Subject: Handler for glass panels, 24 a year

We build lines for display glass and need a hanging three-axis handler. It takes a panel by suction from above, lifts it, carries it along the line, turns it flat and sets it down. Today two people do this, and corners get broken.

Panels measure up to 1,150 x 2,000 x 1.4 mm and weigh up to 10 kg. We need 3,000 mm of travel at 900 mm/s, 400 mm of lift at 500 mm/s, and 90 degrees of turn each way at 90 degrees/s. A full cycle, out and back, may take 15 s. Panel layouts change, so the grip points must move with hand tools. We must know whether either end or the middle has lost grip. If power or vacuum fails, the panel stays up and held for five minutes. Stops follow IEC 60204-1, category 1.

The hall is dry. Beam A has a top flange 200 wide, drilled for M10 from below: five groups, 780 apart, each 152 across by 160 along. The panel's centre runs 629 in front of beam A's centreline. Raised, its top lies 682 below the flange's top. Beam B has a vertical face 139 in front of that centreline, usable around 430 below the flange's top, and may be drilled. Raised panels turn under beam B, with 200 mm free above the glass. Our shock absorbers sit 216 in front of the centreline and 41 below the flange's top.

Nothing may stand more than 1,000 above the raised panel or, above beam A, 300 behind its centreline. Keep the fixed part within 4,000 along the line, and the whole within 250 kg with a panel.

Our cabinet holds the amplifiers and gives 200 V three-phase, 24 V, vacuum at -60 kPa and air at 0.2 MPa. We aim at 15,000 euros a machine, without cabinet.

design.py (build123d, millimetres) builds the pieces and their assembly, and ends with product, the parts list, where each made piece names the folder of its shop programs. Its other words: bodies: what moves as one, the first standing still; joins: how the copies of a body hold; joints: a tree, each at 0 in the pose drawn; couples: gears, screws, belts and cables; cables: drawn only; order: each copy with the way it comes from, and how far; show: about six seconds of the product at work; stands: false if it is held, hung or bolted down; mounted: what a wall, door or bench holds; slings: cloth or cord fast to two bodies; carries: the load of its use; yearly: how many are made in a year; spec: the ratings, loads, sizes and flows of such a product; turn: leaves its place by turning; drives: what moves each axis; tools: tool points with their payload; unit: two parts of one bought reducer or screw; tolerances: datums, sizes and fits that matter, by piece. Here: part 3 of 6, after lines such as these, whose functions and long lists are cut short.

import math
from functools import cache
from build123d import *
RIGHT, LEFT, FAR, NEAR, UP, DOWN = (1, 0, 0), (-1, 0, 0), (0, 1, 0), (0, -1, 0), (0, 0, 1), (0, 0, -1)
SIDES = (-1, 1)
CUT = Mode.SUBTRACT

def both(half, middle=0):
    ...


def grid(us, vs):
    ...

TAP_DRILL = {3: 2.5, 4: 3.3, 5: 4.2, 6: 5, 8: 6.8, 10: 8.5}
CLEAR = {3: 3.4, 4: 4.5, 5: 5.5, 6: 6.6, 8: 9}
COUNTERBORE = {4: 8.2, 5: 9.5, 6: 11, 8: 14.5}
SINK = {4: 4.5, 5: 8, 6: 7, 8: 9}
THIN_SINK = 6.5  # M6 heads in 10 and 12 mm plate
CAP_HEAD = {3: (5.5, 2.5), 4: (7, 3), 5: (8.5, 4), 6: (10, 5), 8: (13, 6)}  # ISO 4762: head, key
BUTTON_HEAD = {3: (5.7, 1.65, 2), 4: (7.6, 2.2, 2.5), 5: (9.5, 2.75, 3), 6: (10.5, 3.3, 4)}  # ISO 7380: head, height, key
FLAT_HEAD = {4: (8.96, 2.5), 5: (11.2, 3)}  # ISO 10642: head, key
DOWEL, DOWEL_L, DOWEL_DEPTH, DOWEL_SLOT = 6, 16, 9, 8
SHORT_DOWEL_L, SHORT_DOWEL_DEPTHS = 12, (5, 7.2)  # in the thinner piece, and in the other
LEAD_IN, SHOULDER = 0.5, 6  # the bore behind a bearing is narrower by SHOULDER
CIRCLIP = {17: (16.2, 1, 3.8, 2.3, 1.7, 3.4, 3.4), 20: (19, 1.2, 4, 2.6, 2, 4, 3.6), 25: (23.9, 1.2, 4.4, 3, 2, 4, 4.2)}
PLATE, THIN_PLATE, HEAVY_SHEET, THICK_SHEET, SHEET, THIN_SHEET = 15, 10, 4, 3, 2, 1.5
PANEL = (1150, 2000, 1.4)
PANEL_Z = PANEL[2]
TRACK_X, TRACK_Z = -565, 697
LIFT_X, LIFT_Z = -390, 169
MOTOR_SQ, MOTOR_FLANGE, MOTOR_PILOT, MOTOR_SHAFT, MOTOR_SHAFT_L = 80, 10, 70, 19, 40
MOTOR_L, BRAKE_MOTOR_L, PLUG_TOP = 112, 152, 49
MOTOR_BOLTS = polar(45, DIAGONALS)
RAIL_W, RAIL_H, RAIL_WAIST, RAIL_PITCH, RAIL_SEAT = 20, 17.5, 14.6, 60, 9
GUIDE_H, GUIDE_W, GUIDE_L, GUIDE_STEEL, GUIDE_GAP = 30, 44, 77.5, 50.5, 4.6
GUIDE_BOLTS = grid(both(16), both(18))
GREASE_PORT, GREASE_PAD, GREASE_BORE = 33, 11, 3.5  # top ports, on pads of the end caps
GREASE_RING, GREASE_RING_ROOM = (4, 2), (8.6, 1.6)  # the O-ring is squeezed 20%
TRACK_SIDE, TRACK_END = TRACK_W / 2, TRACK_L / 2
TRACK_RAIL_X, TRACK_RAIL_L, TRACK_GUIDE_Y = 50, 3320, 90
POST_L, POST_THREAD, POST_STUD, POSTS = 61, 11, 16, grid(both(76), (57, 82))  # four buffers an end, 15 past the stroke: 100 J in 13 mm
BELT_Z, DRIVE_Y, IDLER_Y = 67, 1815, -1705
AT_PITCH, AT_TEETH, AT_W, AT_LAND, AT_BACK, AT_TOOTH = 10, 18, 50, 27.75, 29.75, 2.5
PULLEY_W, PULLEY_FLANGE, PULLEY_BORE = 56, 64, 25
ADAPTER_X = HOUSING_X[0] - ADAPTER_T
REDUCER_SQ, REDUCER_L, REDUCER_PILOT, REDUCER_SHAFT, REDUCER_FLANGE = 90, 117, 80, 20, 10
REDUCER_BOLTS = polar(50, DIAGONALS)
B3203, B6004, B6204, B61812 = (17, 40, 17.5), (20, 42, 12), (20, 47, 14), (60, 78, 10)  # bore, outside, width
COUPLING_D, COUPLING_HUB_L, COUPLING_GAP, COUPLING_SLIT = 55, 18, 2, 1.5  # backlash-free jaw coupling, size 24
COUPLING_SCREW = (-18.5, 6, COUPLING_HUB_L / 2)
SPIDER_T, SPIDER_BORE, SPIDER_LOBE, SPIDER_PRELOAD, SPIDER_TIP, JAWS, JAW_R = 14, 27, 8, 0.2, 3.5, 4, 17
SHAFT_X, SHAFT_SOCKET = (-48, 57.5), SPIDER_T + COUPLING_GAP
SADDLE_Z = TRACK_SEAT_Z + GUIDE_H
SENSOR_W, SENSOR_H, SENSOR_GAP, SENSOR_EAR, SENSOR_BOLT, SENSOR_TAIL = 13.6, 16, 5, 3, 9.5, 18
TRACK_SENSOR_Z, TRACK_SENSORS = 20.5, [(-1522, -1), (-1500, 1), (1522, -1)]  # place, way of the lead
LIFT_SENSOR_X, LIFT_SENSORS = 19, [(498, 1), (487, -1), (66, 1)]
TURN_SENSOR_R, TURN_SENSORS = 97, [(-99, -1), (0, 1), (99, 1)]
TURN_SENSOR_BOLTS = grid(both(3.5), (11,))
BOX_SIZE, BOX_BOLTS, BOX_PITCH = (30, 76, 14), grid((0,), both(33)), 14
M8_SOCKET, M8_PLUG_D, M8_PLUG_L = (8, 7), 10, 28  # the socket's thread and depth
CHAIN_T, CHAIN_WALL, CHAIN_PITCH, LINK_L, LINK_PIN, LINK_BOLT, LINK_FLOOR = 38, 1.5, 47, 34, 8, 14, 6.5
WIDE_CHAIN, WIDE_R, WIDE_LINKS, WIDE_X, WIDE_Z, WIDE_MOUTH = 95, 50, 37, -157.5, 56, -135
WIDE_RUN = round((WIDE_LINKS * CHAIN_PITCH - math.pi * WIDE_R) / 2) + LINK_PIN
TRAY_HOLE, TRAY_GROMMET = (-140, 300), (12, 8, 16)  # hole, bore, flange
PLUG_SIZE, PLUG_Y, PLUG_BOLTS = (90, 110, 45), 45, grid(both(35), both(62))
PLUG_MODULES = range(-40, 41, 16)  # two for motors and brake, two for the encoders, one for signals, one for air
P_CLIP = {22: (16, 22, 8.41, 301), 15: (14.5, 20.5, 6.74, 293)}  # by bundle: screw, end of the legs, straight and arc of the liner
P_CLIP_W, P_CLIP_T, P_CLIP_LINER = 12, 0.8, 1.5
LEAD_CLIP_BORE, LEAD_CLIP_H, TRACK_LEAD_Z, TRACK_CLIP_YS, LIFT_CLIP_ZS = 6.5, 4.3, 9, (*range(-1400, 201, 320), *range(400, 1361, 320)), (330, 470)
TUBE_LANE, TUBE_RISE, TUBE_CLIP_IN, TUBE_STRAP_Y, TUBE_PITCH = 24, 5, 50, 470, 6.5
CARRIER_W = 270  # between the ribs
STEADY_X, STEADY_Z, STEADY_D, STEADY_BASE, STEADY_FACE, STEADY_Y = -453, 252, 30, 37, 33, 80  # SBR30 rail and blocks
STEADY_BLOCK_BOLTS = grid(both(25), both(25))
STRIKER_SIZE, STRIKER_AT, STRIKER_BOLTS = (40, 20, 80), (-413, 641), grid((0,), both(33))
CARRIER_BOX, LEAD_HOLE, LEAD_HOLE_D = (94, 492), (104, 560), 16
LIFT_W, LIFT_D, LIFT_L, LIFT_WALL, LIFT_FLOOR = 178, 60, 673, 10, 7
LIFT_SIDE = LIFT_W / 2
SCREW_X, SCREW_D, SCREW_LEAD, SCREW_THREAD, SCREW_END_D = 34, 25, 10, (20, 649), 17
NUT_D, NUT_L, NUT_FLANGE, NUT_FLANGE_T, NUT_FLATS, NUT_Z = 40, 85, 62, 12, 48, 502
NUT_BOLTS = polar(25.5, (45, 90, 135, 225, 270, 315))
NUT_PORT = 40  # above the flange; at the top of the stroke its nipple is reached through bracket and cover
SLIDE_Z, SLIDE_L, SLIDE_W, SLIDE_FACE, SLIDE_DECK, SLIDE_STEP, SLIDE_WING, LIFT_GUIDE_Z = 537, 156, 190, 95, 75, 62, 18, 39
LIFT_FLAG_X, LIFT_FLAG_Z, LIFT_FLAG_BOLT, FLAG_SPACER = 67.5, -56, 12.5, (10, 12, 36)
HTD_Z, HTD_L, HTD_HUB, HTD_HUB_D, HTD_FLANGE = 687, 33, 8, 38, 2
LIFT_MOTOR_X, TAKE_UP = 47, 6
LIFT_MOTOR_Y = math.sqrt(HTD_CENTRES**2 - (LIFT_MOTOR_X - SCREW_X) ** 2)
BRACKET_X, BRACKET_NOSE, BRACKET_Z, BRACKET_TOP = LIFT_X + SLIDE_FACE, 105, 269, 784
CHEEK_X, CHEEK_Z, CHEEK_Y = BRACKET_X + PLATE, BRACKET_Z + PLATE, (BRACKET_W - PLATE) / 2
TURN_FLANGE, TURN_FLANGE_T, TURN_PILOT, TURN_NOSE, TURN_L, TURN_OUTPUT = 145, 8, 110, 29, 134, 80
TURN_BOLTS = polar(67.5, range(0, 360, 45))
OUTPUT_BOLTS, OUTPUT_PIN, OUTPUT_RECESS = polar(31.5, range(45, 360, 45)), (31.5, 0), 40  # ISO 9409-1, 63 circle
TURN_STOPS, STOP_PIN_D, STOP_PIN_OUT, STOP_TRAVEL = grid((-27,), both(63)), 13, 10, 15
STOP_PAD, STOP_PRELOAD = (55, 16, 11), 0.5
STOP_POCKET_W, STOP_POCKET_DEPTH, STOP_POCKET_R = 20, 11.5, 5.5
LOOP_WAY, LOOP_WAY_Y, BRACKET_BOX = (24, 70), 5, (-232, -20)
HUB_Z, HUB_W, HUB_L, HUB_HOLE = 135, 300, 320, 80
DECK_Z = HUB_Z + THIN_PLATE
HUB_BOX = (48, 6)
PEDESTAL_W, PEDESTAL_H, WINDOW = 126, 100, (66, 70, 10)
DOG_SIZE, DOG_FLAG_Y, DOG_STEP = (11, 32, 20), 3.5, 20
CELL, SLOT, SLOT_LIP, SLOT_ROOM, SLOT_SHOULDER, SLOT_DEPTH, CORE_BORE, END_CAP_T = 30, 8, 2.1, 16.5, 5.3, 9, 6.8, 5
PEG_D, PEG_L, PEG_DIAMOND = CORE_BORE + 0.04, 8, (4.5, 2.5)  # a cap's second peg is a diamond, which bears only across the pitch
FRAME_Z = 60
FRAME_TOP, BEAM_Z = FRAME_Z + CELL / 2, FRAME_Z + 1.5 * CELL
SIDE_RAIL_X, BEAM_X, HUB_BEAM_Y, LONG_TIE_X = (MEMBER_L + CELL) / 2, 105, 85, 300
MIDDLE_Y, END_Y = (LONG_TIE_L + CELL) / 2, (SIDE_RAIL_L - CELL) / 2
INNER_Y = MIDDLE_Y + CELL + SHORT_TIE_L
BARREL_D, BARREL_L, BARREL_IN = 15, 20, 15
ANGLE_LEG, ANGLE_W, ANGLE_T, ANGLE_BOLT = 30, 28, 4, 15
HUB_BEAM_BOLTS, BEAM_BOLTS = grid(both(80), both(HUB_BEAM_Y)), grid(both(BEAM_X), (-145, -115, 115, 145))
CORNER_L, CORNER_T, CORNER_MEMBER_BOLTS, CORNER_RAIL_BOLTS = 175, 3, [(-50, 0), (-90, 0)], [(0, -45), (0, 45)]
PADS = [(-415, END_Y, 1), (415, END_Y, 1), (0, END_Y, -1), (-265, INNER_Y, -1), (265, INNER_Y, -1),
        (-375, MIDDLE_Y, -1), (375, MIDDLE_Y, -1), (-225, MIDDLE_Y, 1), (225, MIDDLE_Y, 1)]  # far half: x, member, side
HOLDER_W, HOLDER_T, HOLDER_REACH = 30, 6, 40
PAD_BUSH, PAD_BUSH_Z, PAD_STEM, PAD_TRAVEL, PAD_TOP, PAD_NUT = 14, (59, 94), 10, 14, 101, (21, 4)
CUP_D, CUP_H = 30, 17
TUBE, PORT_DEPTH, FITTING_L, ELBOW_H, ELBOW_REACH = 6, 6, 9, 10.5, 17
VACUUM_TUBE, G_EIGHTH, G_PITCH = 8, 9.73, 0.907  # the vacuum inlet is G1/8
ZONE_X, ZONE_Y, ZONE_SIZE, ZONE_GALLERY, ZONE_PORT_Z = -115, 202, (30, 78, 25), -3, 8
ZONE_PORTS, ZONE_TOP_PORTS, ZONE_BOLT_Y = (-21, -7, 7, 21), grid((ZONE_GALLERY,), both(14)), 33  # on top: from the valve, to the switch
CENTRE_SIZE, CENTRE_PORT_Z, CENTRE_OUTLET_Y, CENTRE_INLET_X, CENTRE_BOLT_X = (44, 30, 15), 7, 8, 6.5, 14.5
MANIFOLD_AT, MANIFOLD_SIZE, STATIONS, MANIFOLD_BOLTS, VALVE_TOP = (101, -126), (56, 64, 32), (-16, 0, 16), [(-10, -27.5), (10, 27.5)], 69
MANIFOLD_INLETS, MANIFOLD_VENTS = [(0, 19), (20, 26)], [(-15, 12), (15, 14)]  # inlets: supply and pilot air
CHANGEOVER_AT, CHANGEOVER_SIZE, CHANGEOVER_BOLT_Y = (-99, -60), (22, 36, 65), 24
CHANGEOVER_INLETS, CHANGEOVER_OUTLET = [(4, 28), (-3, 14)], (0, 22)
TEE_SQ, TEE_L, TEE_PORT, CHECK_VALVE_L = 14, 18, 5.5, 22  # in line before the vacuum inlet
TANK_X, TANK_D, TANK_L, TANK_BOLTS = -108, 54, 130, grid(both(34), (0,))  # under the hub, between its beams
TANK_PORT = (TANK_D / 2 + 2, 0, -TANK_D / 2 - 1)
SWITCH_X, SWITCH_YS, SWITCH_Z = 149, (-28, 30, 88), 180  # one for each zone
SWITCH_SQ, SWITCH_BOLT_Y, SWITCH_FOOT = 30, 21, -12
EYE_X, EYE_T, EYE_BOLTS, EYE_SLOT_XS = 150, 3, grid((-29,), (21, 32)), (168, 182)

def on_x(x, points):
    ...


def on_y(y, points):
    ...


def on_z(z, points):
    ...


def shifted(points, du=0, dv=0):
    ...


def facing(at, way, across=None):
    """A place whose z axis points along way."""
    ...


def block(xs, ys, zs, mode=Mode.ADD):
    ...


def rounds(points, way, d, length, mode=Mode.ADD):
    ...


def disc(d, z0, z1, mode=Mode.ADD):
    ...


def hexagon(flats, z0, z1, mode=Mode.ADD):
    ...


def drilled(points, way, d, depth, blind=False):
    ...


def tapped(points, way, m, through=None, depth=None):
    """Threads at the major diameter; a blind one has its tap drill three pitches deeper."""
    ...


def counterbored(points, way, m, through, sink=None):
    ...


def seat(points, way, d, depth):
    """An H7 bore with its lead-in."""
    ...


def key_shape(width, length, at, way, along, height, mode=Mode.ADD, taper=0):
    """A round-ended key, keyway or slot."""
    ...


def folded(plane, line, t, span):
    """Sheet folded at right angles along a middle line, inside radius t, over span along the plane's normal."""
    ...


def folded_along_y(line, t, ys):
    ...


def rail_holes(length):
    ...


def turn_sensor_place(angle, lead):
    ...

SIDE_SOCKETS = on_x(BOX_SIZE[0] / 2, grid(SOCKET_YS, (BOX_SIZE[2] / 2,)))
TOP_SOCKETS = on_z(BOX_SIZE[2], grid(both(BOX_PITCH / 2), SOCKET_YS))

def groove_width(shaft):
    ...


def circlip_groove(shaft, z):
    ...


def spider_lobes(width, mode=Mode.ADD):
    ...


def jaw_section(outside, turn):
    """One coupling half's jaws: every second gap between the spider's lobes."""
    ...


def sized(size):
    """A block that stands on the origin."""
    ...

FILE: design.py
def make_centre_block():
    w, length, h = CENTRE_SIZE
    inlets = on_y(-length / 2, grid(both(CENTRE_INLET_X), (CENTRE_PORT_Z,)))
    with BuildPart() as part:
        sized(CENTRE_SIZE)
        for s in SIDES:
            outlets = on_x(s * w / 2, grid(both(CENTRE_OUTLET_Y), (CENTRE_PORT_Z,)))
            drilled(outlets, (-s, 0, 0), TAP_DRILL[5], w / 2)
            tapped(outlets, (-s, 0, 0), 5, PORT_DEPTH)
        drilled(inlets, FAR, 3.8, length / 2 + CENTRE_OUTLET_Y + 3, blind=True)
        tapped(inlets, FAR, 5, 4.5)
        counterbored(on_z(h, grid(both(CENTRE_BOLT_X), (0,))), DOWN, 4, h, 5)
    return part.part


def make_switch_bracket():
    t, height = THIN_SHEET, SWITCH_Z - DECK_Z
    with BuildPart() as bracket:
        folded_along_y([(SWITCH_FOOT - 7, t / 2), (-t / 2, t / 2), (-t / 2, height + 19)], t, both(SWITCH_BOLT_Y + 7))
        block((-t, 0), both(SWITCH_SQ / 2 + 0.5), both(SWITCH_SQ / 2 + 0.5, height), CUT)
        drilled(on_x(0, grid(both(SWITCH_BOLT_Y), (height,))), LEFT, CLEAR[3], t)
        drilled(on_z(0, grid((SWITCH_FOOT,), both(SWITCH_BOLT_Y))), UP, CLEAR[4], t)
    return bracket.part


def make_sensor_bracket():
    t, reach = EYE_T, EYE_BOLTS[0][0] - 7
    with BuildPart() as bracket:
        folded(Plane.XY, [(EYE_SLOT_XS[1] + 9 - EYE_X, -t / 2), (t / 2, -t / 2), (t / 2, reach)], t, both(12, FRAME_Z))
        block((0, t), (reach, -14), (PAD_TRAVEL + 1.5, FRAME_Z))
        drilled(on_y(0, shifted(grid(EYE_SLOT_XS, (FRAME_Z,)), -EYE_X)), NEAR, CLEAR[6], t)
        drilled(on_x(0, EYE_BOLTS), RIGHT, CLEAR[3], t)
    return bracket.part


# ================================================================ Bought: fasteners and bearings
def shank(m, length):
    with Locations((0, 0, -length)):
        Cone(m / 2 - min(0.12 * m, 0.6), m / 2, min(0.12 * m, 0.6), align=(Align.CENTER, Align.CENTER, Align.MIN))
    disc(m, min(0.12 * m, 0.6) - length, 0)


@cache
def make_cap_screw(m, length):
    with BuildPart() as screw:
        disc(CAP_HEAD[m][0], 0, m)
        chamfer(screw.faces().sort_by(Axis.Z)[-1].edges(), m / 10)
        shank(m, length)
        hexagon(CAP_HEAD[m][1], 0.45 * m, m, CUT)
    return screw.part


@cache
def make_button_screw(m, length):
    d, h, key = BUTTON_HEAD[m]
    with BuildPart() as screw:
        with BuildSketch(Plane.XZ):
            with BuildLine():
                Polyline((0.65 * key, h), (0, h), (0, 0), (d / 2, 0), (d / 2, 0.15 * h))
                RadiusArc((d / 2, 0.15 * h), (0.65 * key, h), -0.6 * d)
            make_face()
        revolve(axis=Axis.Z)
        shank(m, length)
        hexagon(key, 0.4 * h, h, CUT)
    return screw.part


@cache
def make_flat_screw(m, length):
    d, key = FLAT_HEAD[m]
    with BuildPart() as screw:
        Cone(m / 2, d / 2, (d - m) / 2, align=(Align.CENTER, Align.CENTER, Align.MAX))
        shank(m, length)
        hexagon(key, -0.44 * m, 0, CUT)
    return screw.part


def make_set_screw(m, length):
    with BuildPart() as screw:
        shank(m, length)
        hexagon(m / 2, -0.4 * length, 0, CUT)
    return screw.part


def make_nut(m, flats, height):
    with BuildPart() as nut:
        hexagon(flats, 0, height)
        disc(m, 0, height, CUT)
    return nut.part


@cache
def make_hammer_nut(m):
    with BuildPart() as nut:
        block(both(3.9), both(8), (-4.2, 0))
        chamfer(nut.edges().filter_by(Axis.X).group_by(Axis.Z)[0], 1.8)
        block(both(3.9), both(3.9), (0, 1.6))
        disc(m, -4.2, 1.6, CUT)
    return nut.part


def make_barrel_nut():
    with BuildPart() as barrel:
        rounds([(0, -BARREL_L / 2, 0)], FAR, BARREL_D - 0.05, BARREL_L)
        drilled([(-BARREL_D / 2, 0, 0)], RIGHT, 6, BARREL_D)
    return barrel.part


def make_dowel(length):
    with BuildPart() as pin:
        disc(DOWEL, 0, length)
        chamfer(pin.edges().filter_by(GeomType.CIRCLE), 0.6)
    return pin.part


def make_ring(bore, outside, height):
    with BuildPart() as ring:
        disc(outside, 0, height)
        disc(bore, 0, height, CUT)
    return ring.part


def make_o_ring(bore, cord):
    with BuildPart() as ring:
        Torus((bore + cord) / 2, cord / 2)
    return ring.part


def make_key(width, height, length):
    with BuildPart() as key:
        key_shape(width, length, (0, 0, 0), UP, RIGHT, height)
        chamfer(key.faces().filter_by(Axis.Z).edges(), 0.3)
    return key.part


def make_circlip(shaft):
    groove, t, lug, back, hole, wide, gap = CIRCLIP[shaft]
    inner, across = groove / 2, (gap + wide) / 2
    with BuildPart() as ring:
        with BuildSketch() as flat:
            with Locations((0, 0.2 * back)):
                Circle(inner + 0.8 * back)
            with Locations(*grid(both(across), (-0.6 * inner,))):
                Rectangle(wide, inner + lug, align=(Align.CENTER, Align.MAX))
            Circle(inner + lug, mode=Mode.INTERSECT)
            Circle(inner, mode=CUT)
            Rectangle(gap, inner + 2 * lug, align=(Align.CENTER, Align.MAX), mode=CUT)
            fillet(flat.vertices(), 0.15 * back)
            with Locations(*grid(both(across), (-math.sqrt((inner + lug - hole) ** 2 - across**2),))):
                Circle(hole / 2, mode=CUT)
        extrude(amount=t)
    return ring.part


def race(bore, outside, width, play, mode=Mode.ADD):
    """The inner ring's outside, with its raceway as a plain groove."""
    land, shoulder = bore + 0.32 * (outside - bore) + play, (width + play) / 3
    disc(land - 0.6, 0, width, mode)
    for z in (0, width - shoulder):
        disc(land, z, z + shoulder, mode)


def make_inner_ring(bore, outside, width):
    with BuildPart() as ring:
        race(bore, outside, width, 0)
        disc(bore, 0, width, CUT)
    return ring.part


def make_outer_ring(bore, outside, width):
    with BuildPart() as ring:
        disc(outside, 0, width)
        race(bore, outside, width, 0.06, CUT)
        for z in (0, width - 0.3):  # the seals lie below the faces
            disc(outside - 0.32 * (outside - bore), z, z + 0.3, CUT)
    return ring.part


def make_lock_nut():
    with BuildPart() as nut:
        disc(26.5, 0, 2)
        hexagon(27, 2, 10)
        disc(B6004[0], 0, 10, CUT)
    return nut.part


def make_buffer(d, length, m, stud):
    with BuildPart() as buffer:
        disc(d, 0, length)
        fillet(buffer.faces().sort_by(Axis.Z)[-1].edges(), 1.5)
        disc(m, -stud, 0)
    return buffer.part


def make_stop_pad():
    with BuildPart() as pad:
        sized(STOP_PAD)
        fillet(pad.edges().filter_by(Axis.Z), 4)
    return pad.part


def make_grease_nipple(m):
    with BuildPart() as nipple:
        shank(m, 5.5)
        with BuildSketch():
            RegularPolygon((m + 1) / 2, 6, major_radius=False, rotation=30)
        extrude(amount=3)
        with BuildSketch(Plane.XZ):
            Polygon((0, 3), (3, 3), (2.45, 4.4), (2.45, 5.8), (3.25, 6.8), (3.25, 7.9), (1.6, 10.5), (0, 10.5), align=None)
        revolve(axis=Axis.Z)
        disc(2, 10, 10.5, CUT)
        with Locations((0, 0, 9.6)):
            Sphere(0.9)
        disc(2.5, -5.5, 3, CUT)
    return nipple.part


# ================================================================ Bought: guides and drives
def rail_bar(length, play, mode=Mode.ADD):
    w, n, h = RAIL_W / 2 + play, RAIL_WAIST / 2 + play, RAIL_H
    half = [(w, -play), (w, 0.45 * h), (n, 0.58 * h), (n, 0.68 * h), (w, 0.8 * h), (w, h - 1 + play), (w - 1, h + play)]
    with BuildSketch(Plane.XZ) as section:
        Polygon(*half, *[(-x, z) for x, z in reversed(half)], align=None)
    extrude(section.sketch, amount=length / 2, both=True, mode=mode)


def make_rail(length):
    with BuildPart() as rail:
        rail_bar(length, 0)
        with Locations(*on_z(RAIL_H, grid((0,), rail_holes(length)))):
            CounterBoreHole(3, COUNTERBORE[5] / 2, RAIL_H - RAIL_SEAT, RAIL_H)
    return rail.part


def make_guide_block():
    with BuildPart() as guide:
        block(both(GUIDE_W / 2), both(GUIDE_STEEL / 2), (GUIDE_GAP, GUIDE_H))
        block(both(GUIDE_W / 2 - 0.7), both(GUIDE_L / 2), (GUIDE_GAP, GUIDE_H - 1.3))  # end caps and wipers
        rounds([(0, GREASE_PORT, GUIDE_H - 0.1)], DOWN, GREASE_PAD, 2)
        rail_bar(GUIDE_L, 0.05, CUT)
        drilled(on_z(GUIDE_H, GUIDE_BOLTS), DOWN, 5, 6.5)
        drilled([(0, GREASE_PORT, GUIDE_H)], DOWN, *GREASE_RING_ROOM)
        drilled([(0, GREASE_PORT, GUIDE_H)], DOWN, 1.5, GUIDE_H - RAIL_H)
    return guide.part


def make_steady_rail():
    half = [(-12, 4), (-25, 13), (7 - STEADY_BASE, 13), (7 - STEADY_BASE, 30), (-STEADY_BASE, 30)]
    with BuildPart() as rail:
        with BuildSketch(Plane.XZ):
            Polygon(*half, *[(x, -z) for x, z in reversed(half)], align=None)
            Circle(STEADY_D / 2)
        extrude(amount=TRACK_RAIL_L / 2, both=True)
        drilled(on_x(-STEADY_BASE, grid(range(-1600, 1601, 200), both(20))), RIGHT, CLEAR[6], 7)
    return rail.part


def make_steady_block():
    half = [(STEADY_FACE - 3, 16), (STEADY_FACE, 18), (STEADY_FACE, 33), (STEADY_FACE - 2, 35), (25, 35), (19, 29), (-19, 29), (-23, 25), (-23, 15), (-10, 6)]
    with BuildPart() as guide:
        with BuildSketch(Plane.XZ):
            Polygon(*half, *[(x, -z) for x, z in reversed(half)], align=None)
            Circle(STEADY_D / 2 + 0.04, mode=CUT)
        extrude(amount=35, both=True)
        drilled(on_x(STEADY_FACE, STEADY_BLOCK_BOLTS), LEFT, 8, 18)
    return guide.part


def square(side, z0, z1, across_corners):
    """A square flange whose corners are turned off."""
    with BuildSketch(Plane.XY.offset(z0)) as outline:
        Rectangle(side, side)
        Circle(across_corners / 2, mode=Mode.INTERSECT)
    extrude(outline.sketch, amount=z1 - z0)


def make_motor_case(length, plugs):
    half = MOTOR_SQ / 2
    with BuildPart() as case:
        square(MOTOR_SQ, 20 - length, 0, 104)
        square(MOTOR_SQ - 2, 19 - length, 20 - length, 102)
        square(MOTOR_SQ, -length, 19 - length, 104)  # encoder cover
        for sx, sy in grid(SIDES, SIDES):
            block((sx * 25.5, sx * half), (sy * 25.5, sy * half), (-length, -MOTOR_FLANGE), CUT)
            block((sx * (half - 3), sx * half), (sy * 17, sy * 22), (-length, 24 - length), CUT)
        disc(MOTOR_PILOT - 0.03, 0, 3)
        for x, z, tilt in plugs:  # keyed sockets with their plugs
            with Locations(facing((x, half - 1, z), FAR) * Rot(0, 0, tilt)):
                sized((19 if tilt else 26, 18, 4))
                sized((10 if tilt else 16, 10, PLUG_TOP - half + 1))
        drilled(on_z(0, MOTOR_BOLTS), DOWN, CLEAR[6], MOTOR_FLANGE)
        disc(MOTOR_SHAFT + 0.08, -90.1, 3, CUT)
        disc(43, -75.1, -14.9, CUT)
    return case.part


def make_motor_rotor():
    with BuildPart() as rotor:
        disc(MOTOR_SHAFT, -90, MOTOR_SHAFT_L)
        chamfer(rotor.faces().sort_by(Axis.Z)[-1].edges(), LEAD_IN)
        disc(42, -75, -15)
        key_shape(6, 24, (MOTOR_SHAFT / 2 - 3.5, 0, 26), RIGHT, UP, 6)
    return rotor.part


def reducer_inside(length, carrier_top):
    """The motor's seat and the rooms of the input hub and the planet carrier."""
    disc(MOTOR_PILOT, -length, 4 - length, CUT)
    disc(28, -length, 6 - length, CUT)
    disc(34.08, 5.9 - length, 47.1 - length, CUT)
    disc(14, 47 - length, 57 - length, CUT)
    disc(61, 56.9 - length, carrier_top + 0.1, CUT)
    drilled(on_z(-length, MOTOR_BOLTS), UP, 6, 12)


def make_reducer_input():
    with BuildPart() as hub:
        disc(34, 6, 47)
        disc(12, 47, 72)  # sun pinion
        disc(MOTOR_SHAFT, 6, MOTOR_SHAFT_L + 1, CUT)
        block((0, MOTOR_SHAFT / 2 + 2.8), both(3), (6, MOTOR_SHAFT_L + 1), CUT)
    return hub.part


def make_traverse_reducer():
    half = REDUCER_SQ / 2
    with BuildPart() as case:
        square(REDUCER_SQ, -49, 0, 116)
        for sx, sy in grid(SIDES, SIDES):
            block((sx * 27, sx * half), (sy * 27, sy * half), (-49, -REDUCER_FLANGE), CUT)
        square(REDUCER_SQ - 2, -50, -49, 101)  # seam between the output housing and the ring gear
        square(REDUCER_SQ, -90, -50, 103)
        square(REDUCER_SQ + 2, -REDUCER_L, -90, 117)
        disc(REDUCER_PILOT - 0.03, 0, 3)
        drilled(on_z(0, REDUCER_BOLTS), DOWN, CLEAR[6], REDUCER_FLANGE)
        drilled([(-half - 1, 19, 16 - REDUCER_L)], RIGHT, 10, 2)  # plug over the clamp screw
        drilled([(-half - 1, 19, 16 - REDUCER_L)], RIGHT, 5.5, 5)
        reducer_inside(REDUCER_L, -30)
        disc(25.08, -30, 3, CUT)
    return case.part


def make_traverse_reducer_output():
    with BuildPart() as output:
        disc(60, 57 - REDUCER_L, -30)
        disc(25, -30, 3.5)
        disc(REDUCER_SHAFT - 0.02, 3.5, 40)
        chamfer(output.faces().sort_by(Axis.Z)[-1].edges(), LEAD_IN)
        key_shape(6, 25, (REDUCER_SHAFT / 2 - 3.5, 0, 17), RIGHT, UP, 6)
        disc(13, 57 - REDUCER_L, 73 - REDUCER_L, CUT)
    return output.part


def make_coupling_hub():
    jaws, (x, head, z), half = jaw_section(COUPLING_D, 180 / JAWS), COUPLING_SCREW, COUPLING_D / 2
    with BuildPart() as hub:
        disc(COUPLING_D, 0, COUPLING_HUB_L)
        extrude(Plane.XY.offset(COUPLING_HUB_L) * jaws, amount=SHAFT_SOCKET, dir=UP)
        chamfer(hub.faces().group_by(Axis.Z)[-1].edges().filter_by(GeomType.LINE), 1)
        disc(REDUCER_SHAFT, 0, COUPLING_HUB_L, CUT)
        block((0, REDUCER_SHAFT / 2 + 2.8), both(3), (0, COUPLING_HUB_L), CUT)
        block((-half, 0), both(COUPLING_SLIT / 2), (0, COUPLING_HUB_L), CUT)
        drilled([(x, head, z)], FAR, COUNTERBORE[6], half)
        drilled([(x, 0, z)], FAR, CLEAR[6], head)
        tapped([(x, 0, z)], NEAR, 6, half)
    return hub.part


def make_coupling_spider():
    with BuildPart() as spider:
        with BuildSketch() as star:
            Circle(JAW_R - 0.5)
            spider_lobes(SPIDER_LOBE + SPIDER_PRELOAD)
            Circle(COUPLING_D / 2, mode=Mode.INTERSECT)
            fillet([v for v in star.vertices() if math.hypot(v.X, v.Y) > JAW_R], SPIDER_TIP)
            Circle(SPIDER_BORE / 2, mode=CUT)
        extrude(amount=SPIDER_T)
    return spider.part


def make_turn_reducer():
    with BuildPart() as case:
        disc(TURN_PILOT - 0.03, 0, PLATE)
        disc(TURN_PILOT - 2, PLATE, 20)
        disc(TURN_PILOT - 5, 20, 22)
        disc(TURN_PILOT - 2, 22, TURN_NOSE - 4)
        disc(TURN_FLANGE, -TURN_FLANGE_T, 0)
        disc(116, -60, -TURN_FLANGE_T)
        disc(95, -105, -60)
        square(REDUCER_SQ, -TURN_L, -105, 116)
        drilled(on_z(0, TURN_BOLTS), DOWN, CLEAR[5], TURN_FLANGE_T)
        reducer_inside(TURN_L, -10)
        disc(92.08, -10.05, 12.05, CUT)  # output bearings
        disc(TURN_OUTPUT + 0.08, 12, TURN_NOSE, CUT)
    return case.part


def make_turn_reducer_flange():
    with BuildPart() as output:
        disc(60, 57 - TURN_L, -10)
        disc(92, -10, 12)
        disc(TURN_OUTPUT, 12, TURN_NOSE)
        disc(13, 57 - TURN_L, 73 - TURN_L, CUT)
        seat([(0, 0, TURN_NOSE)], DOWN, OUTPUT_RECESS, 6)
        drilled(on_z(TURN_NOSE, OUTPUT_BOLTS), DOWN, 6, 12)
        seat(on_z(TURN_NOSE, [OUTPUT_PIN]), DOWN, DOWEL, SHORT_DOWEL_DEPTHS[1])
    return output.part


def toothed_wheel(radius, teeth, groove, z0, z1):
    """groove: width at the mouth, width at the root, depth."""
    mouth, root, depth = groove
    with BuildSketch(Plane.XY.offset(z0)) as wheel:
        Circle(radius)
        with PolarLocations(radius, teeth):
            Polygon((0.3, -mouth / 2), (0.3, mouth / 2), (-depth, root / 2), (-depth, -root / 2), align=None, mode=CUT)
    extrude(wheel.sketch, amount=z1 - z0)


def at10_wheel():
    half = PULLEY_W / 2
    toothed_wheel(AT_LAND, AT_TEETH, (8, 5.2, AT_TOOTH + 0.15), 2 - half, half - 2)
    disc(PULLEY_FLANGE, -half, 2 - half)
    disc(PULLEY_FLANGE, half - 2, half)


def make_drive_pulley():
    with BuildPart() as pulley:
        at10_wheel()
        disc(PULLEY_BORE, *both(PULLEY_W / 2), CUT)
        block((0, PULLEY_BORE / 2 + 3.3), both(4), both(PULLEY_W / 2), CUT)
    return pulley.part


def make_idler_pulley():
    with BuildPart() as pulley:
        at10_wheel()
        disc(B3203[1] - 4, *both(PULLEY_W / 2), CUT)
        for s in SIDES:
            seat([(0, 0, s * PULLEY_W / 2)], (0, 0, -s), B3203[1] - 0.012, B3203[2])  # M7
    return pulley.part


def make_lift_pulley(teeth, radius, bore, key):
    flange = round(2 * (radius + HTD_FLANGE))
    with BuildPart() as pulley:
        disc(HTD_HUB_D, 0, HTD_HUB)
        disc(flange, HTD_HUB, HTD_HUB + 1.5)
        toothed_wheel(radius, teeth, (3.8, 2.2, 2.2), HTD_HUB + 1.5, HTD_L - 1.5)
        disc(flange, HTD_L - 1.5, HTD_L)
        disc(bore, 0, HTD_L, CUT)
        block((0, bore / 2 + key / 2 - 0.2), both(key / 2), (0, HTD_L), CUT)
        drilled([(0, 0, HTD_HUB / 2)], FAR, 5, HTD_HUB_D / 2)
    return pulley.part


def make_belt(centres, pulleys, pitch, back, tooth, width):
    """A toothed belt round two pulleys (teeth, radius) at the origin and at x = centres. tooth: width at the root, at the tip, height."""
    (root, tip, height), lands = tooth, [radius for _, radius in pulleys]
    first, second = (teeth * pitch / math.tau for teeth, _ in pulleys)
    leave = math.acos((lands[0] - lands[1]) / centres)  # where the straight runs touch
    wrap, run = first * (math.pi - leave), centres * math.sin(leave)
    half = wrap + run + second * leave
    places = []
    for s, gone in grid(SIDES, range(0, round(half) + 1, pitch)):
        if gone <= wrap + run:
            places.append(Location((0, 0), s * math.degrees(max(leave, math.pi - gone / first))) * Pos(lands[0], -s * max(0, gone - wrap)))
        else:
            places.append(Location((centres, 0), s * math.degrees((round(half) - gone) / second)) * Pos(lands[1], 0))
    with BuildPart() as belt:
        with BuildSketch():
            for over, mode in ((back, Mode.ADD), (0, CUT)):
                wheels = [(x, land + over) for x, land in zip((0, centres), lands)]
                a, b = ((x + r * math.cos(leave), r * math.sin(leave)) for x, r in wheels)
                with BuildLine():
                    ThreePointArc(a, (-wheels[0][1], 0), (a[0], -a[1]))
                    Line((a[0], -a[1]), (b[0], -b[1]))
                    ThreePointArc((b[0], -b[1]), (sum(wheels[1]), 0), b)
                    Line(b, a)
                make_face(mode=mode)
            with Locations(*places):
                Polygon((0.2, -root / 2), (0.2, root / 2), (-height, tip / 2), (-height, -tip / 2), align=None)
        extrude(amount=width)
    return belt.part


def make_ball_screw():
    low, high = SCREW_THREAD
    with BuildPart() as screw:
        disc(B6004[0], low - 16, HTD_Z)
        disc(SCREW_D, low, high)
        disc(SCREW_END_D, HTD_Z, HTD_Z + HTD_L)
        ends = screw.faces().sort_by(Axis.Z)
        chamfer(ends[0].edges() + ends[-1].edges(), LEAD_IN)
        circlip_groove(B6004[0], low - B6004[2] - groove_width(B6004[0]))
        key_shape(5, 25, (SCREW_END_D / 2 - 3, 0, HTD_Z + HTD_L / 2), RIGHT, UP, 5, CUT)
    return screw.part


def make_ball_nut():
    with BuildPart() as nut:
        disc(NUT_FLANGE, -NUT_FLANGE_T, 0)
        block(both(NUT_FLATS / 2), both(NUT_FLANGE), both(NUT_L), Mode.INTERSECT)
        disc(NUT_D - 0.03, 0, NUT_L - NUT_FLANGE_T)
        disc(SCREW_D + 0.06, -NUT_FLANGE_T, NUT_L, CUT)
        drilled(on_z(0, NUT_BOLTS), DOWN, CLEAR[6], NUT_FLANGE_T)
        drilled([(0, 0, NUT_PORT)], RIGHT, GREASE_BORE, NUT_D / 2)
    return nut.part

# ================================================================ Bought: chains, sensors, pneumatics, frame fittings
def make_cable_chain(width, radius, runs):
    """The bend lies about z; the two runs lie at y = -radius and +radius and reach to x = runs."""
    with BuildPart() as chain:
        for wall, mode in ((0, Mode.ADD), (CHAIN_WALL, CUT)):
            half = CHAIN_T / 2 - wall
            with BuildSketch():
                Circle(radius + half)
                Circle(radius - half, mode=CUT)
                Rectangle(2 * radius, 4 * radius, align=(Align.MIN, Align.CENTER), mode=CUT)
                for s, run in zip(SIDES, runs):
                    with Locations((0, s * radius)):
                        Rectangle(run, 2 * half, align=(Align.MIN, Align.CENTER))
            extrude(amount=width / 2 - wall, both=True, mode=mode)
        for s, run in zip(SIDES, runs):
            with Locations(*[(x, s * radius) for x in range(CHAIN_PITCH // 2, run - 30, CHAIN_PITCH)]):
                Box(CHAIN_PITCH - 20, CHAIN_T, width - 20, mode=CUT)  # openings between the crossbars
            drilled([(run - LINK_PIN, s * radius, -width / 2)], UP, 6.2, width)
    return chain.part


def make_chain_end(width):
    """The end link: its mouth on x = 0, its tongues and their snap pins in the chain toward -x."""
    inner, tongue = width / 2 - 8.5, width / 2 - CHAIN_WALL
    with BuildPart() as link:
        block((-LINK_L, 0), both(CHAIN_T / 2), both(width / 2))
        block((-LINK_L, 0), both(CHAIN_T / 2 - LINK_FLOOR), both(inner), CUT)
        block((-27, -4), both(CHAIN_T / 2 - LINK_FLOOR), both(width / 2), CUT)
        for s in SIDES:
            block((-LINK_L - 14, -LINK_L), both(12), (s * (tongue - 2), s * tongue))
            rounds([(-LINK_L - LINK_PIN, 0, s * tongue)], (0, 0, s), 6, 0.7)
            block((-8, 0), both(CHAIN_T / 2), both(1.5, s * 11), CUT)  # slots for cable ties
            drilled([(0, 0, s * (width / 2 - 3.5))], LEFT, 5.5, 4)
        drilled(on_y(-CHAIN_T / 2, grid((-LINK_L / 2,), both(LINK_BOLT))), FAR, 4, CHAIN_T)
    return link.part


def sensor_fork(half):
    block(both(SENSOR_W / 2), both(half), (0, SENSOR_H))
    block(both(SENSOR_GAP / 2), both(half), (SENSOR_H / 2, SENSOR_H), CUT)


def make_slot_sensor():
    with BuildPart() as sensor:
        sensor_fork(3.5)
        block(both(13), both(3.5), (0, SENSOR_EAR))
        block(both(6), (3.5, SENSOR_TAIL), (0, 6))
        drilled(on_z(0, grid(both(SENSOR_BOLT), (0,))), UP, CLEAR[3], SENSOR_EAR)
        drilled(on_z(SENSOR_EAR, grid(both(SENSOR_BOLT), (0,))), UP, 6.2, SENSOR_H)
    return sensor.part


def make_turn_sensor():
    with BuildPart() as sensor:
        sensor_fork(5)
        block(both(SENSOR_W / 2), (5, SENSOR_TAIL), (0, SENSOR_EAR))
        drilled(on_z(0, TURN_SENSOR_BOLTS), UP, CLEAR[3], SENSOR_EAR)
    return sensor.part


def make_panel_sensor():
    with BuildPart() as sensor:
        block((0, 10), both(7, EYE_BOLTS[0][0] + 2), (17, 36))
        chamfer(sensor.edges().filter_by(Axis.Y), 1)
        rounds([(5, EYE_BOLTS[0][0] + 2, 17)], DOWN, 6, 0.6)  # lens
        rounds(on_y(EYE_BOLTS[0][0] - 5, grid(both(2, 5), (31,))), NEAR, 2.5, 0.5)  # two lamps
        drilled(on_x(0, EYE_BOLTS), RIGHT, 3, 7)
    return sensor.part


def make_junction_box(ports, way):
    with BuildPart() as box:
        sized(BOX_SIZE)
        fillet(box.edges().filter_by(Axis.Z), 3)
        counterbored(on_z(BOX_SIZE[2], BOX_BOLTS), DOWN, 4, BOX_SIZE[2])
        drilled(ports, way, *M8_SOCKET)
    return box.part


@cache
def make_m8_plug():
    with BuildPart() as plug:
        shank(M8_SOCKET[0], M8_SOCKET[1] - 2)
        disc(M8_PLUG_D, 0, 8)  # knurled nut
        disc(M8_PLUG_D - 1, 8, M8_PLUG_L)
        chamfer(plug.faces().sort_by(Axis.Z)[-1].edges(), 1.5)
    return plug.part


def clip_height(d):
    return d / 2 + P_CLIP_LINER + P_CLIP_T


@cache
def make_p_clip_band(d):
    screw, end, _, _ = P_CLIP[d]
    middle, leg, bend = clip_height(d), 1.5 * P_CLIP_T + 0.2, 1.5 + P_CLIP_T / 2
    loop = middle - P_CLIP_T / 2
    fall = math.degrees(math.asin((middle - leg - bend) / (loop + bend)))
    knee = (loop + bend) * math.cos(math.radians(fall))
    with BuildPart() as band:
        with BuildLine(Plane.XZ) as path:
            Line((end, P_CLIP_T / 2), (0, P_CLIP_T / 2))
            CenterArc((0, middle), loop, -90, -270 - fall)
            CenterArc((knee, leg + bend), bend, 180 - fall, 90 + fall)
            Line((knee, leg), (end, leg))
        with BuildSketch(Plane(origin=(end, 0, P_CLIP_T / 2), x_dir=FAR, z_dir=LEFT)):
            Rectangle(P_CLIP_W, P_CLIP_T)
        sweep(path=path.line)
        drilled([(screw, 0, 0)], UP, 5.3, 5)
        fillet(band.edges().filter_by(Axis.Z).group_by(Axis.X)[-1], 0.4 * P_CLIP_W)
    return band.part


@cache
def make_p_clip_liner(d):
    _, _, straight, arc = P_CLIP[d]
    with BuildPart() as liner:
        with BuildSketch(Plane.YZ) as channel:
            with Locations((0, P_CLIP_LINER / 2)):
                Rectangle(P_CLIP_W + 2.4, 2 * P_CLIP_T + P_CLIP_LINER)
            with Locations((0, P_CLIP_T / 2)):
                Rectangle(P_CLIP_W + 0.1, P_CLIP_T + 0.1, mode=CUT)
            with Locations((0, -0.5)):
                Rectangle(P_CLIP_W - 4, 1.2, mode=CUT)
        extrude(amount=straight)
        revolve(channel.sketch, axis=Axis((0, 0, clip_height(d)), FAR), revolution_arc=arc)
        split(bisect_by=Plane.XY)
    return liner.part


@cache
def make_lead_clip():
    with BuildPart() as clip:
        sized((12, 20, 1))
        rounds([(0, -4, LEAD_CLIP_H)], FAR, LEAD_CLIP_BORE + 1.8, 8)
        drilled([(0, -4, LEAD_CLIP_H)], FAR, LEAD_CLIP_BORE, 8)
        block(both(1.2), both(4), (LEAD_CLIP_H, 10), CUT)
    return clip.part


def make_tube_clip():
    """About the profile's middle: a foot in the slot, and a jaw beside it."""
    face = -CELL / 2
    with BuildPart() as clip:
        block(both(3.9), (-TUBE_LANE - 4, face), (-6, TUBE_RISE + 4.5))
        block(both(3.9), (face, face + SLOT_LIP), both(3.9))
        block(both(3.9), (face + SLOT_LIP, face + 4.5), both(7))
        drilled([(-4, -TUBE_LANE, TUBE_RISE)], RIGHT, TUBE, 8)
        block(both(4), (-TUBE_LANE - 4, -TUBE_LANE), both(2.4, TUBE_RISE), CUT)
    return clip.part


def make_strap(bar, bundle, d):
    """Wound round a bar's section and the lines, d across, that lie on it."""
    with BuildPart() as strap:
        with BuildSketch() as wrapped:
            Rectangle(*bar)
            with Locations(*bundle):
                Circle(d / 2)
            make_hull()
        with BuildSketch():
            offset(wrapped.sketch, 1)
            add(wrapped.sketch, mode=CUT)
        extrude(amount=5, both=True)
        extrude(wrapped.sketch, amount=5, both=True, mode=CUT)
    return strap.part


@cache
def make_earth_ring():
    with BuildPart() as terminal:
        disc(9.5, 0, 0.8)
        block((0, 7.1), both(1.7), (0, 0.8))
        disc(5.3, 0, 0.8, CUT)
        with BuildSketch(Plane.YZ.offset(6.5)):
            with Locations((0, 2)):
                Circle(2)
                Circle(1.2, mode=CUT)
        extrude(amount=4.8)
    return terminal.part


@cache
def make_earth_sleeve():
    with BuildPart() as sleeve:
        rounds([(7.3, 0, 2)], RIGHT, 4.9, 10.5)
        fillet(sleeve.faces().sort_by(Axis.X)[-1].edges(), 0.2)
        drilled([(7.3, 0, 2)], RIGHT, 4.06, 10.5)
    return sleeve.part


def make_tray_grommet():
    hole, bore, flange = TRAY_GROMMET
    with BuildPart() as grommet:
        rounds([(0, 0, 0), (0, 0, -SHEET - 2)], UP, flange, 2)
        fillet(grommet.edges().filter_by(GeomType.CIRCLE), 0.8)
        disc(hole, -SHEET, 0)
        disc(bore, -SHEET - 2, 2, CUT)
    return grommet.part


def make_base_connector():
    with BuildPart() as plug:
        sized(PLUG_SIZE)
        fillet(plug.edges().filter_by(Axis.Z), 4)
        sized((PLUG_SIZE[0], PLUG_SIZE[1] + 26, 6))
        with Locations(*on_x(-PLUG_SIZE[0] / 2, grid(PLUG_MODULES, (25,)))):
            Box(20, 14.6, 34, mode=CUT)  # keyed modules; the cabinet's cable plugs in from the side, below the chain arm's path
        drilled(on_z(0, PLUG_BOLTS), UP, 4, 6)
    return plug.part


def make_corner_bracket():
    with BuildPart() as bracket:
        with BuildSketch(Plane.XZ):
            Polygon((0, 0), (ANGLE_LEG, 0), (ANGLE_LEG, 5), (5, ANGLE_LEG), (0, ANGLE_LEG), align=None)
        extrude(amount=ANGLE_W / 2, both=True)
        block((ANGLE_T, ANGLE_LEG), both(ANGLE_W / 2 - 3), (ANGLE_T, ANGLE_LEG), CUT)
        drilled([(ANGLE_BOLT, 0, 0)], UP, CLEAR[6], ANGLE_T)
        drilled([(0, 0, ANGLE_BOLT)], RIGHT, CLEAR[6], ANGLE_T)
    return bracket.part


def make_end_cap(cells):
    with BuildPart() as cap:
        block((0, END_CAP_T), both(CELL / 2), both(cells * CELL / 2))
        fillet(cap.edges().filter_by(Axis.X), 1.5)
        rounds([(0, 0, (1 - cells) * CELL / 2)], LEFT, PEG_D, PEG_L)
        if cells == 2:
            with BuildSketch(Plane.YZ):
                with Locations((0, CELL / 2)):
                    Circle(PEG_D / 2)
                    Polygon((-PEG_DIAMOND[0], 0), (0, -PEG_DIAMOND[1]), (PEG_DIAMOND[0], 0), (0, PEG_DIAMOND[1]), mode=Mode.INTERSECT)
            extrude(amount=-PEG_L)
    return cap.part


def make_pad_bush():
    with BuildPart() as bush:
        disc(PAD_BUSH, *PAD_BUSH_Z)
        hexagon(PAD_NUT[0], FRAME_TOP - PAD_NUT[1], FRAME_TOP)
        disc(PAD_STEM + 0.08, *PAD_BUSH_Z, CUT)
    return bush.part


def make_pad_stem():
    with BuildPart() as stem:
        disc(8, CUP_H - 6, CUP_H)
        with Locations((0, 0, CUP_H - 7)):
            Cone(3.6, 4.8, 2)  # barb behind the cup's neck
        hexagon(15, CUP_H, CUP_H + 4)
        disc(13, CUP_H + 4, CUP_H + 5)
        hexagon(15, CUP_H + 5, PAD_BUSH_Z[0] - PAD_TRAVEL)
        disc(PAD_STEM, CUP_H, PAD_TOP)
        hexagon(12, PAD_BUSH_Z[1], PAD_TOP)
        disc(3.5, 0, PAD_TOP, CUT)
        disc(5, PAD_TOP - PORT_DEPTH, PAD_TOP, CUT)
        for s in SIDES:
            drilled([(0, s * 7.5, 34)], (0, -s, 0), 5, 1.5)  # plugged side port
    return stem.part


def make_suction_cup():
    lip = CUP_D / 2
    with BuildPart() as cup:
        with BuildSketch(Plane.XZ):
            Polygon((lip - 3, 0), (lip - 3, 1), (10, 2.5), (lip - 0.5, 4.5), (lip - 0.5, 6), (9, 9), (9, 11), (10.5, 12), (10.5, 16), (9, CUP_H),
                    (4, CUP_H), (4, CUP_H - 6), (5.2, CUP_H - 6), (7.5, 8.3), (lip - 2.5, 5.2), (8, 2.8), (lip - 4.5, 0), align=None)
        revolve(axis=Axis.Z)
    return cup.part


@cache
def make_fitting():
    with BuildPart() as fitting:
        disc(5, -3.2, 0)
        hexagon(TUBE + 4, 0, FITTING_L - 3)
        disc(TUBE + 3.5, FITTING_L - 3, FITTING_L)
        disc(2.8, -4, FITTING_L, CUT)
        disc(TUBE + 0.1, 2, FITTING_L, CUT)
    return fitting.part


def make_vacuum_fitting():
    with BuildPart() as fitting:
        shank(G_EIGHTH, PORT_DEPTH)
        hexagon(14, 0, 5)
        disc(13.8, 5, 18.5)
        disc(VACUUM_TUBE + 4, 18.5, 21)  # release collar
        disc(6, -PORT_DEPTH, 21, CUT)
        disc(VACUUM_TUBE + 0.2, 2.5, 21, CUT)
    return fitting.part


def make_vacuum_tee():
    with BuildPart() as tee:
        shank(G_EIGHTH, PORT_DEPTH)
        sized((TEE_SQ, TEE_SQ, TEE_L))
        disc(6, -PORT_DEPTH, TEE_L, CUT)
        disc(G_EIGHTH, TEE_L - PORT_DEPTH - 2, TEE_L, CUT)
        drilled([(0, 0, TEE_PORT)], RIGHT, 5, TEE_SQ / 2)
    return tee.part


def make_check_valve():
    with BuildPart() as valve:
        shank(G_EIGHTH, PORT_DEPTH)
        hexagon(14, 0, CHECK_VALVE_L)
        disc(6, -PORT_DEPTH, CHECK_VALVE_L, CUT)
        disc(G_EIGHTH, CHECK_VALVE_L - PORT_DEPTH - 2, CHECK_VALVE_L, CUT)
    return valve.part


def make_vacuum_reservoir():
    """It hangs by a foot strap on z = 0."""
    with BuildPart() as tank:
        rounds([(0, -TANK_L / 2, TANK_PORT[2])], FAR, TANK_D, TANK_L)
        fillet(tank.edges().filter_by(GeomType.CIRCLE), 10)
        block(both(TANK_BOLTS[1][0] + 6), both(15), (-THICK_SHEET, 0))
        rounds([TANK_PORT], LEFT, 12, 6)
        drilled([TANK_PORT], LEFT, 5, PORT_DEPTH)
        drilled(on_z(0, TANK_BOLTS), DOWN, CLEAR[4], THICK_SHEET)
    return tank.part


def make_pilot_tee():
    elbow = make_elbow()
    with BuildPart() as tee:
        add(elbow)
        disc(10, ELBOW_H, ELBOW_H + ELBOW_REACH)
        disc(2.8, ELBOW_H, ELBOW_H + 7, CUT)
        disc(TUBE + 0.1, ELBOW_H + 7, ELBOW_H + ELBOW_REACH, CUT)
    return tee.part


@cache
def make_elbow():
    with BuildPart() as elbow:
        disc(5, -3.2, 0)
        hexagon(8, 0, 3)
        disc(8, 3, ELBOW_H)
        rounds([(-5, 0, ELBOW_H)], RIGHT, 11.5, ELBOW_REACH + 3)
        rounds([(0, 0, ELBOW_H)], RIGHT, 10, ELBOW_REACH)
        disc(2.8, -4, ELBOW_H, CUT)
        drilled([(-2, 0, ELBOW_H)], RIGHT, TUBE + 0.1, ELBOW_REACH + 2)
    return elbow.part


def make_valve_manifold():
    w, length, h = MANIFOLD_SIZE
    half = [(46, h), (46, h + 20), (59, h + 20), (59, h + 29), (18, h + 30), (16, h + 23), (12, h + 23), (12, h + 31)]
    with BuildPart() as manifold:
        sized(MANIFOLD_SIZE)
        for y in STATIONS:
            with BuildSketch(Plane.XZ.offset(-y)):
                Polygon(*half, *[(-x, z) for x, z in reversed(half)], align=None)
            extrude(amount=7.5, both=True)
            with Locations(*on_z(h + 16, grid((-42, -28, -15, 15, 28, 42), both(7.5, y)))):
                Box(1, 1.6, 32, mode=CUT)  # seams of body, pilots and coils
        rounds(on_z(h + 31, grid(both(6), STATIONS)), UP, 10, VALVE_TOP - h - 31)
        drilled(on_z(VALVE_TOP, grid((-6,), STATIONS)), DOWN, TUBE + 0.1, 8)
        drilled(on_y(length / 2, MANIFOLD_INLETS), NEAR, 5, PORT_DEPTH)
        drilled(on_y(length / 2, MANIFOLD_VENTS), NEAR, 9.7, 2)
        drilled(on_y(-length / 2, MANIFOLD_INLETS[:1] + MANIFOLD_VENTS), FAR, 9.7, 1)
        drilled(on_y(-length / 2, [(-20, 26), *grid((-w / 2,), (14, 26))]), FAR, 4.5, length)  # a tie-rod hole and two grooves
        counterbored(on_z(h, MANIFOLD_BOLTS), DOWN, 4, h, 1)
    return manifold.part


def make_changeover_valve():
    w, length, h = CHANGEOVER_SIZE
    with BuildPart() as valve:
        block((-w / 2, w / 2 + 5), both(CHANGEOVER_BOLT_Y + 5), (0, SHEET))
        sized((w, length, 35))
        block(both(w / 2 - 1), both(13), (35, 36))
        block(both(w / 2), both(14), (36, h))  # coil
        block(both(7), (-20, -14), (42, h - 3))  # its plug
        drilled(on_y(length / 2, CHANGEOVER_INLETS[:1]), NEAR, G_EIGHTH, PORT_DEPTH + 2)
        drilled(on_y(length / 2, CHANGEOVER_INLETS[1:]), NEAR, 5, PORT_DEPTH)
        drilled(on_y(-length / 2, [CHANGEOVER_OUTLET]), FAR, 5, PORT_DEPTH)
        drilled(on_y(length / 2, [(-8, 28), (8, 13)]), NEAR, 3.2, length)  # for ganging valves
        drilled(on_z(0, grid((0,), both(CHANGEOVER_BOLT_Y))), UP, CLEAR[4], SHEET)
    return valve.part


def make_pressure_switch():
    with BuildPart() as switch:
        block((0, 9), both(SWITCH_BOLT_Y + 4), both(SWITCH_SQ / 2 + 2))
        chamfer(switch.faces().sort_by(Axis.X)[-1].edges(), 1.5)
        block((8.5, 9), both(12), (-4, 11), CUT)  # display
        block((-19, 0), both(SWITCH_SQ / 2), both(SWITCH_SQ / 2))
        rounds([(-19, 0, 0)], LEFT, 12, 6)
        drilled([(-25, 0, 0)], RIGHT, 5, PORT_DEPTH)
        drilled(on_x(0, grid(both(SWITCH_BOLT_Y), (0,))), RIGHT, 3, 6)
    return switch.part


def make_panel():
    with BuildPart() as panel:
        Box(*PANEL, align=(Align.CENTER, Align.CENTER, Align.MAX))
    return panel.part


# ================================================================ Places
def at(frame, points, way=UP, across=None):
    """Places in a frame; for a screw, way is where its head looks."""
    return [frame * facing(p, way, across) for p in points]


def each(frames, *places):
    return [frame * place for frame in frames for place in places]


def slot_nuts(screws, grip, turn=0):
    return each(screws, Pos(0, 0, -grip - SLOT_LIP) * Rot(0, 0, turn))


WORLD = Pos(0, 0, PANEL_Z)
TRACK, LIFT = WORLD * Pos(TRACK_X, 0, TRACK_Z), WORLD * Pos(LIFT_X, 0, LIFT_Z)
HEAD, IDLER, SLIDE = TRACK * Pos(0, DRIVE_Y, BELT_Z), TRACK * Pos(0, IDLER_Y, BELT_Z), LIFT * Pos(0, 0, SLIDE_Z)
DRIVE_AXIS, IDLER_AXIS = HEAD * facing((0, 0, 0), RIGHT), IDLER * facing((0, 0, 0), RIGHT)
TRAVERSE_REDUCER = HEAD * facing((ADAPTER_X, 0, 0), RIGHT, NEAR)
TRAVERSE_MOTOR = TRAVERSE_REDUCER * Pos(0, 0, -REDUCER_L)
BELT_TURN = math.degrees(math.atan2(LIFT_MOTOR_Y, LIFT_MOTOR_X - SCREW_X))
LIFT_MOTOR = LIFT * Pos(LIFT_MOTOR_X, LIFT_MOTOR_Y, LIFT_L)
SCREW_AXIS, LIFT_ROTOR = LIFT * Pos(SCREW_X, 0, 0) * Rot(0, 0, BELT_TURN - 90), LIFT_MOTOR * Rot(0, 0, BELT_TURN - 90)
TURN_REDUCER = WORLD * facing((0, 0, CHEEK_Z), DOWN)
TURN_MOTOR = TURN_REDUCER * Pos(0, 0, -TURN_L)
DECK, SADDLE, SADDLE_DECK = WORLD * Pos(0, 0, DECK_Z), TRACK * Pos(0, 0, SADDLE_Z), TRACK * Pos(0, 0, SADDLE_Z + PLATE)
HALVES = [WORLD, WORLD * Rot(0, 0, 180)]
POST_PLACES = [p for s in SIDES for p in at(TRACK, on_y(s * TRACK_END, POSTS), (0, -s, 0))]
STRIKERS = [WORLD * facing((STRIKER_AT[0], s * (CARRIER_W / 2 + PLATE + STRIKER_SIZE[1] / 2), STRIKER_AT[1]), (0, 0, s)) for s in SIDES]
WIDE_BEND_Y = WIDE_MOUTH - LINK_L - WIDE_RUN
COUPLING = DRIVE_AXIS * Pos(0, 0, SHAFT_X[0] - COUPLING_GAP - COUPLING_HUB_L)
LIFT_FLAG = SLIDE * Pos(LIFT_FLAG_X, SLIDE_W / 2, LIFT_FLAG_Z)
DOG = DECK * Pos((PEDESTAL_W + DOG_SIZE[0]) / 2, 0, PEDESTAL_H)
STOP_PINS = at(WORLD, on_z(CHEEK_Z - STOP_POCKET_DEPTH, TURN_STOPS))
MANIFOLD, CHANGEOVER, TANK = DECK * Pos(*MANIFOLD_AT), DECK * Pos(*CHANGEOVER_AT), WORLD * Pos(TANK_X, 0, HUB_Z)
SWITCHES = at(WORLD, on_z(SWITCH_Z, grid((SWITCH_X,), SWITCH_YS)))
EYE = WORLD * Pos(EYE_X, INNER_Y - CELL / 2, 0)
BOXES = [WORLD * facing((LIFT_X - PLATE, *CARRIER_BOX), LEFT, UP), WORLD * Pos(*BRACKET_BOX, CHEEK_Z), DECK * Pos(*HUB_BOX)]
CARRIER_PLUGS, BRACKET_PLUGS, HUB_PLUGS = at(BOXES[0], SIDE_SOCKETS[1:], RIGHT), at(BOXES[1], SIDE_SOCKETS[1:], RIGHT), at(BOXES[2], TOP_SOCKETS)
BOX_SEATS = on_z(BOX_SIZE[2] - SINK[4], BOX_BOLTS)
TRACK_SENSOR_PLACES = [TRACK * facing((TRACK_SIDE, y, TRACK_SENSOR_Z), RIGHT, (0, 0, -lead)) for y, lead in TRACK_SENSORS]
LIFT_SENSOR_PLACES = [LIFT * facing((LIFT_SENSOR_X, LIFT_SIDE, z), FAR, (-lead, 0, 0)) for z, lead in LIFT_SENSORS]
TURN_SENSOR_PLACES = [WORLD * Pos(0, 0, BRACKET_Z) * turn_sensor_place(*sensor) for sensor in TURN_SENSORS]
HOLDERS = each(HALVES, *[Pos(x, y, 0) * Rot(0, 0, 90 - 90 * side) for x, y, side in PADS])
PAD_PLACES = each(HOLDERS, Pos(0, HOLDER_REACH, 0))
HOLDER_SCREWS = each(HOLDERS, Pos(0, 0, FRAME_TOP + HOLDER_T))
UPRIGHT_ANGLES = each(HALVES, *[facing((s * (BEAM_X + out * CELL / 2), y, FRAME_TOP), UP, (s * out, 0, 0)) for s in SIDES for y, out in ((MIDDLE_Y, 1), (INNER_Y, 1), (INNER_Y, -1))])
LEVEL_ANGLES = each(HALVES, *[facing((s * (BEAM_X + CELL / 2), HUB_BEAM_Y + CELL / 2, FRAME_TOP + CELL / 2), FAR, (s, 0, 0)) for s in SIDES])
ANGLE_SEATS = [Pos(ANGLE_BOLT, 0, ANGLE_T), facing((ANGLE_T, 0, ANGLE_BOLT), RIGHT)]
CORNERS = each(HALVES, *[Pos(SIDE_RAIL_X, y, FRAME_TOP) for y in both(INNER_Y)])
CORNER_SCREWS = [each(CORNERS, *[Pos(*p, CORNER_T) for p in bolts]) for bolts in (CORNER_MEMBER_BOLTS, CORNER_RAIL_BOLTS)]
HUB_SCREWS = [at(DECK, on_z(-THIN_SINK, bolts)) for bolts in (HUB_BEAM_BOLTS, BEAM_BOLTS)]
ZONES, CENTRES = each(HALVES, Pos(ZONE_X, ZONE_Y, HUB_Z)), each(HALVES, Pos(0, MIDDLE_Y, FRAME_TOP))
ZONE_SCREWS = each(ZONES, *[Pos(-BEAM_X - ZONE_X, y, ZONE_SIZE[2] - 6) for y in both(ZONE_BOLT_Y)])
CENTRE_SCREWS = each(CENTRES, *[Pos(x, 0, CENTRE_SIZE[2] - 5) for x in both(CENTRE_BOLT_X)])
EYE_SCREWS = at(EYE, on_y(-EYE_T, shifted(grid(EYE_SLOT_XS, (FRAME_Z,)), -EYE_X)), NEAR)
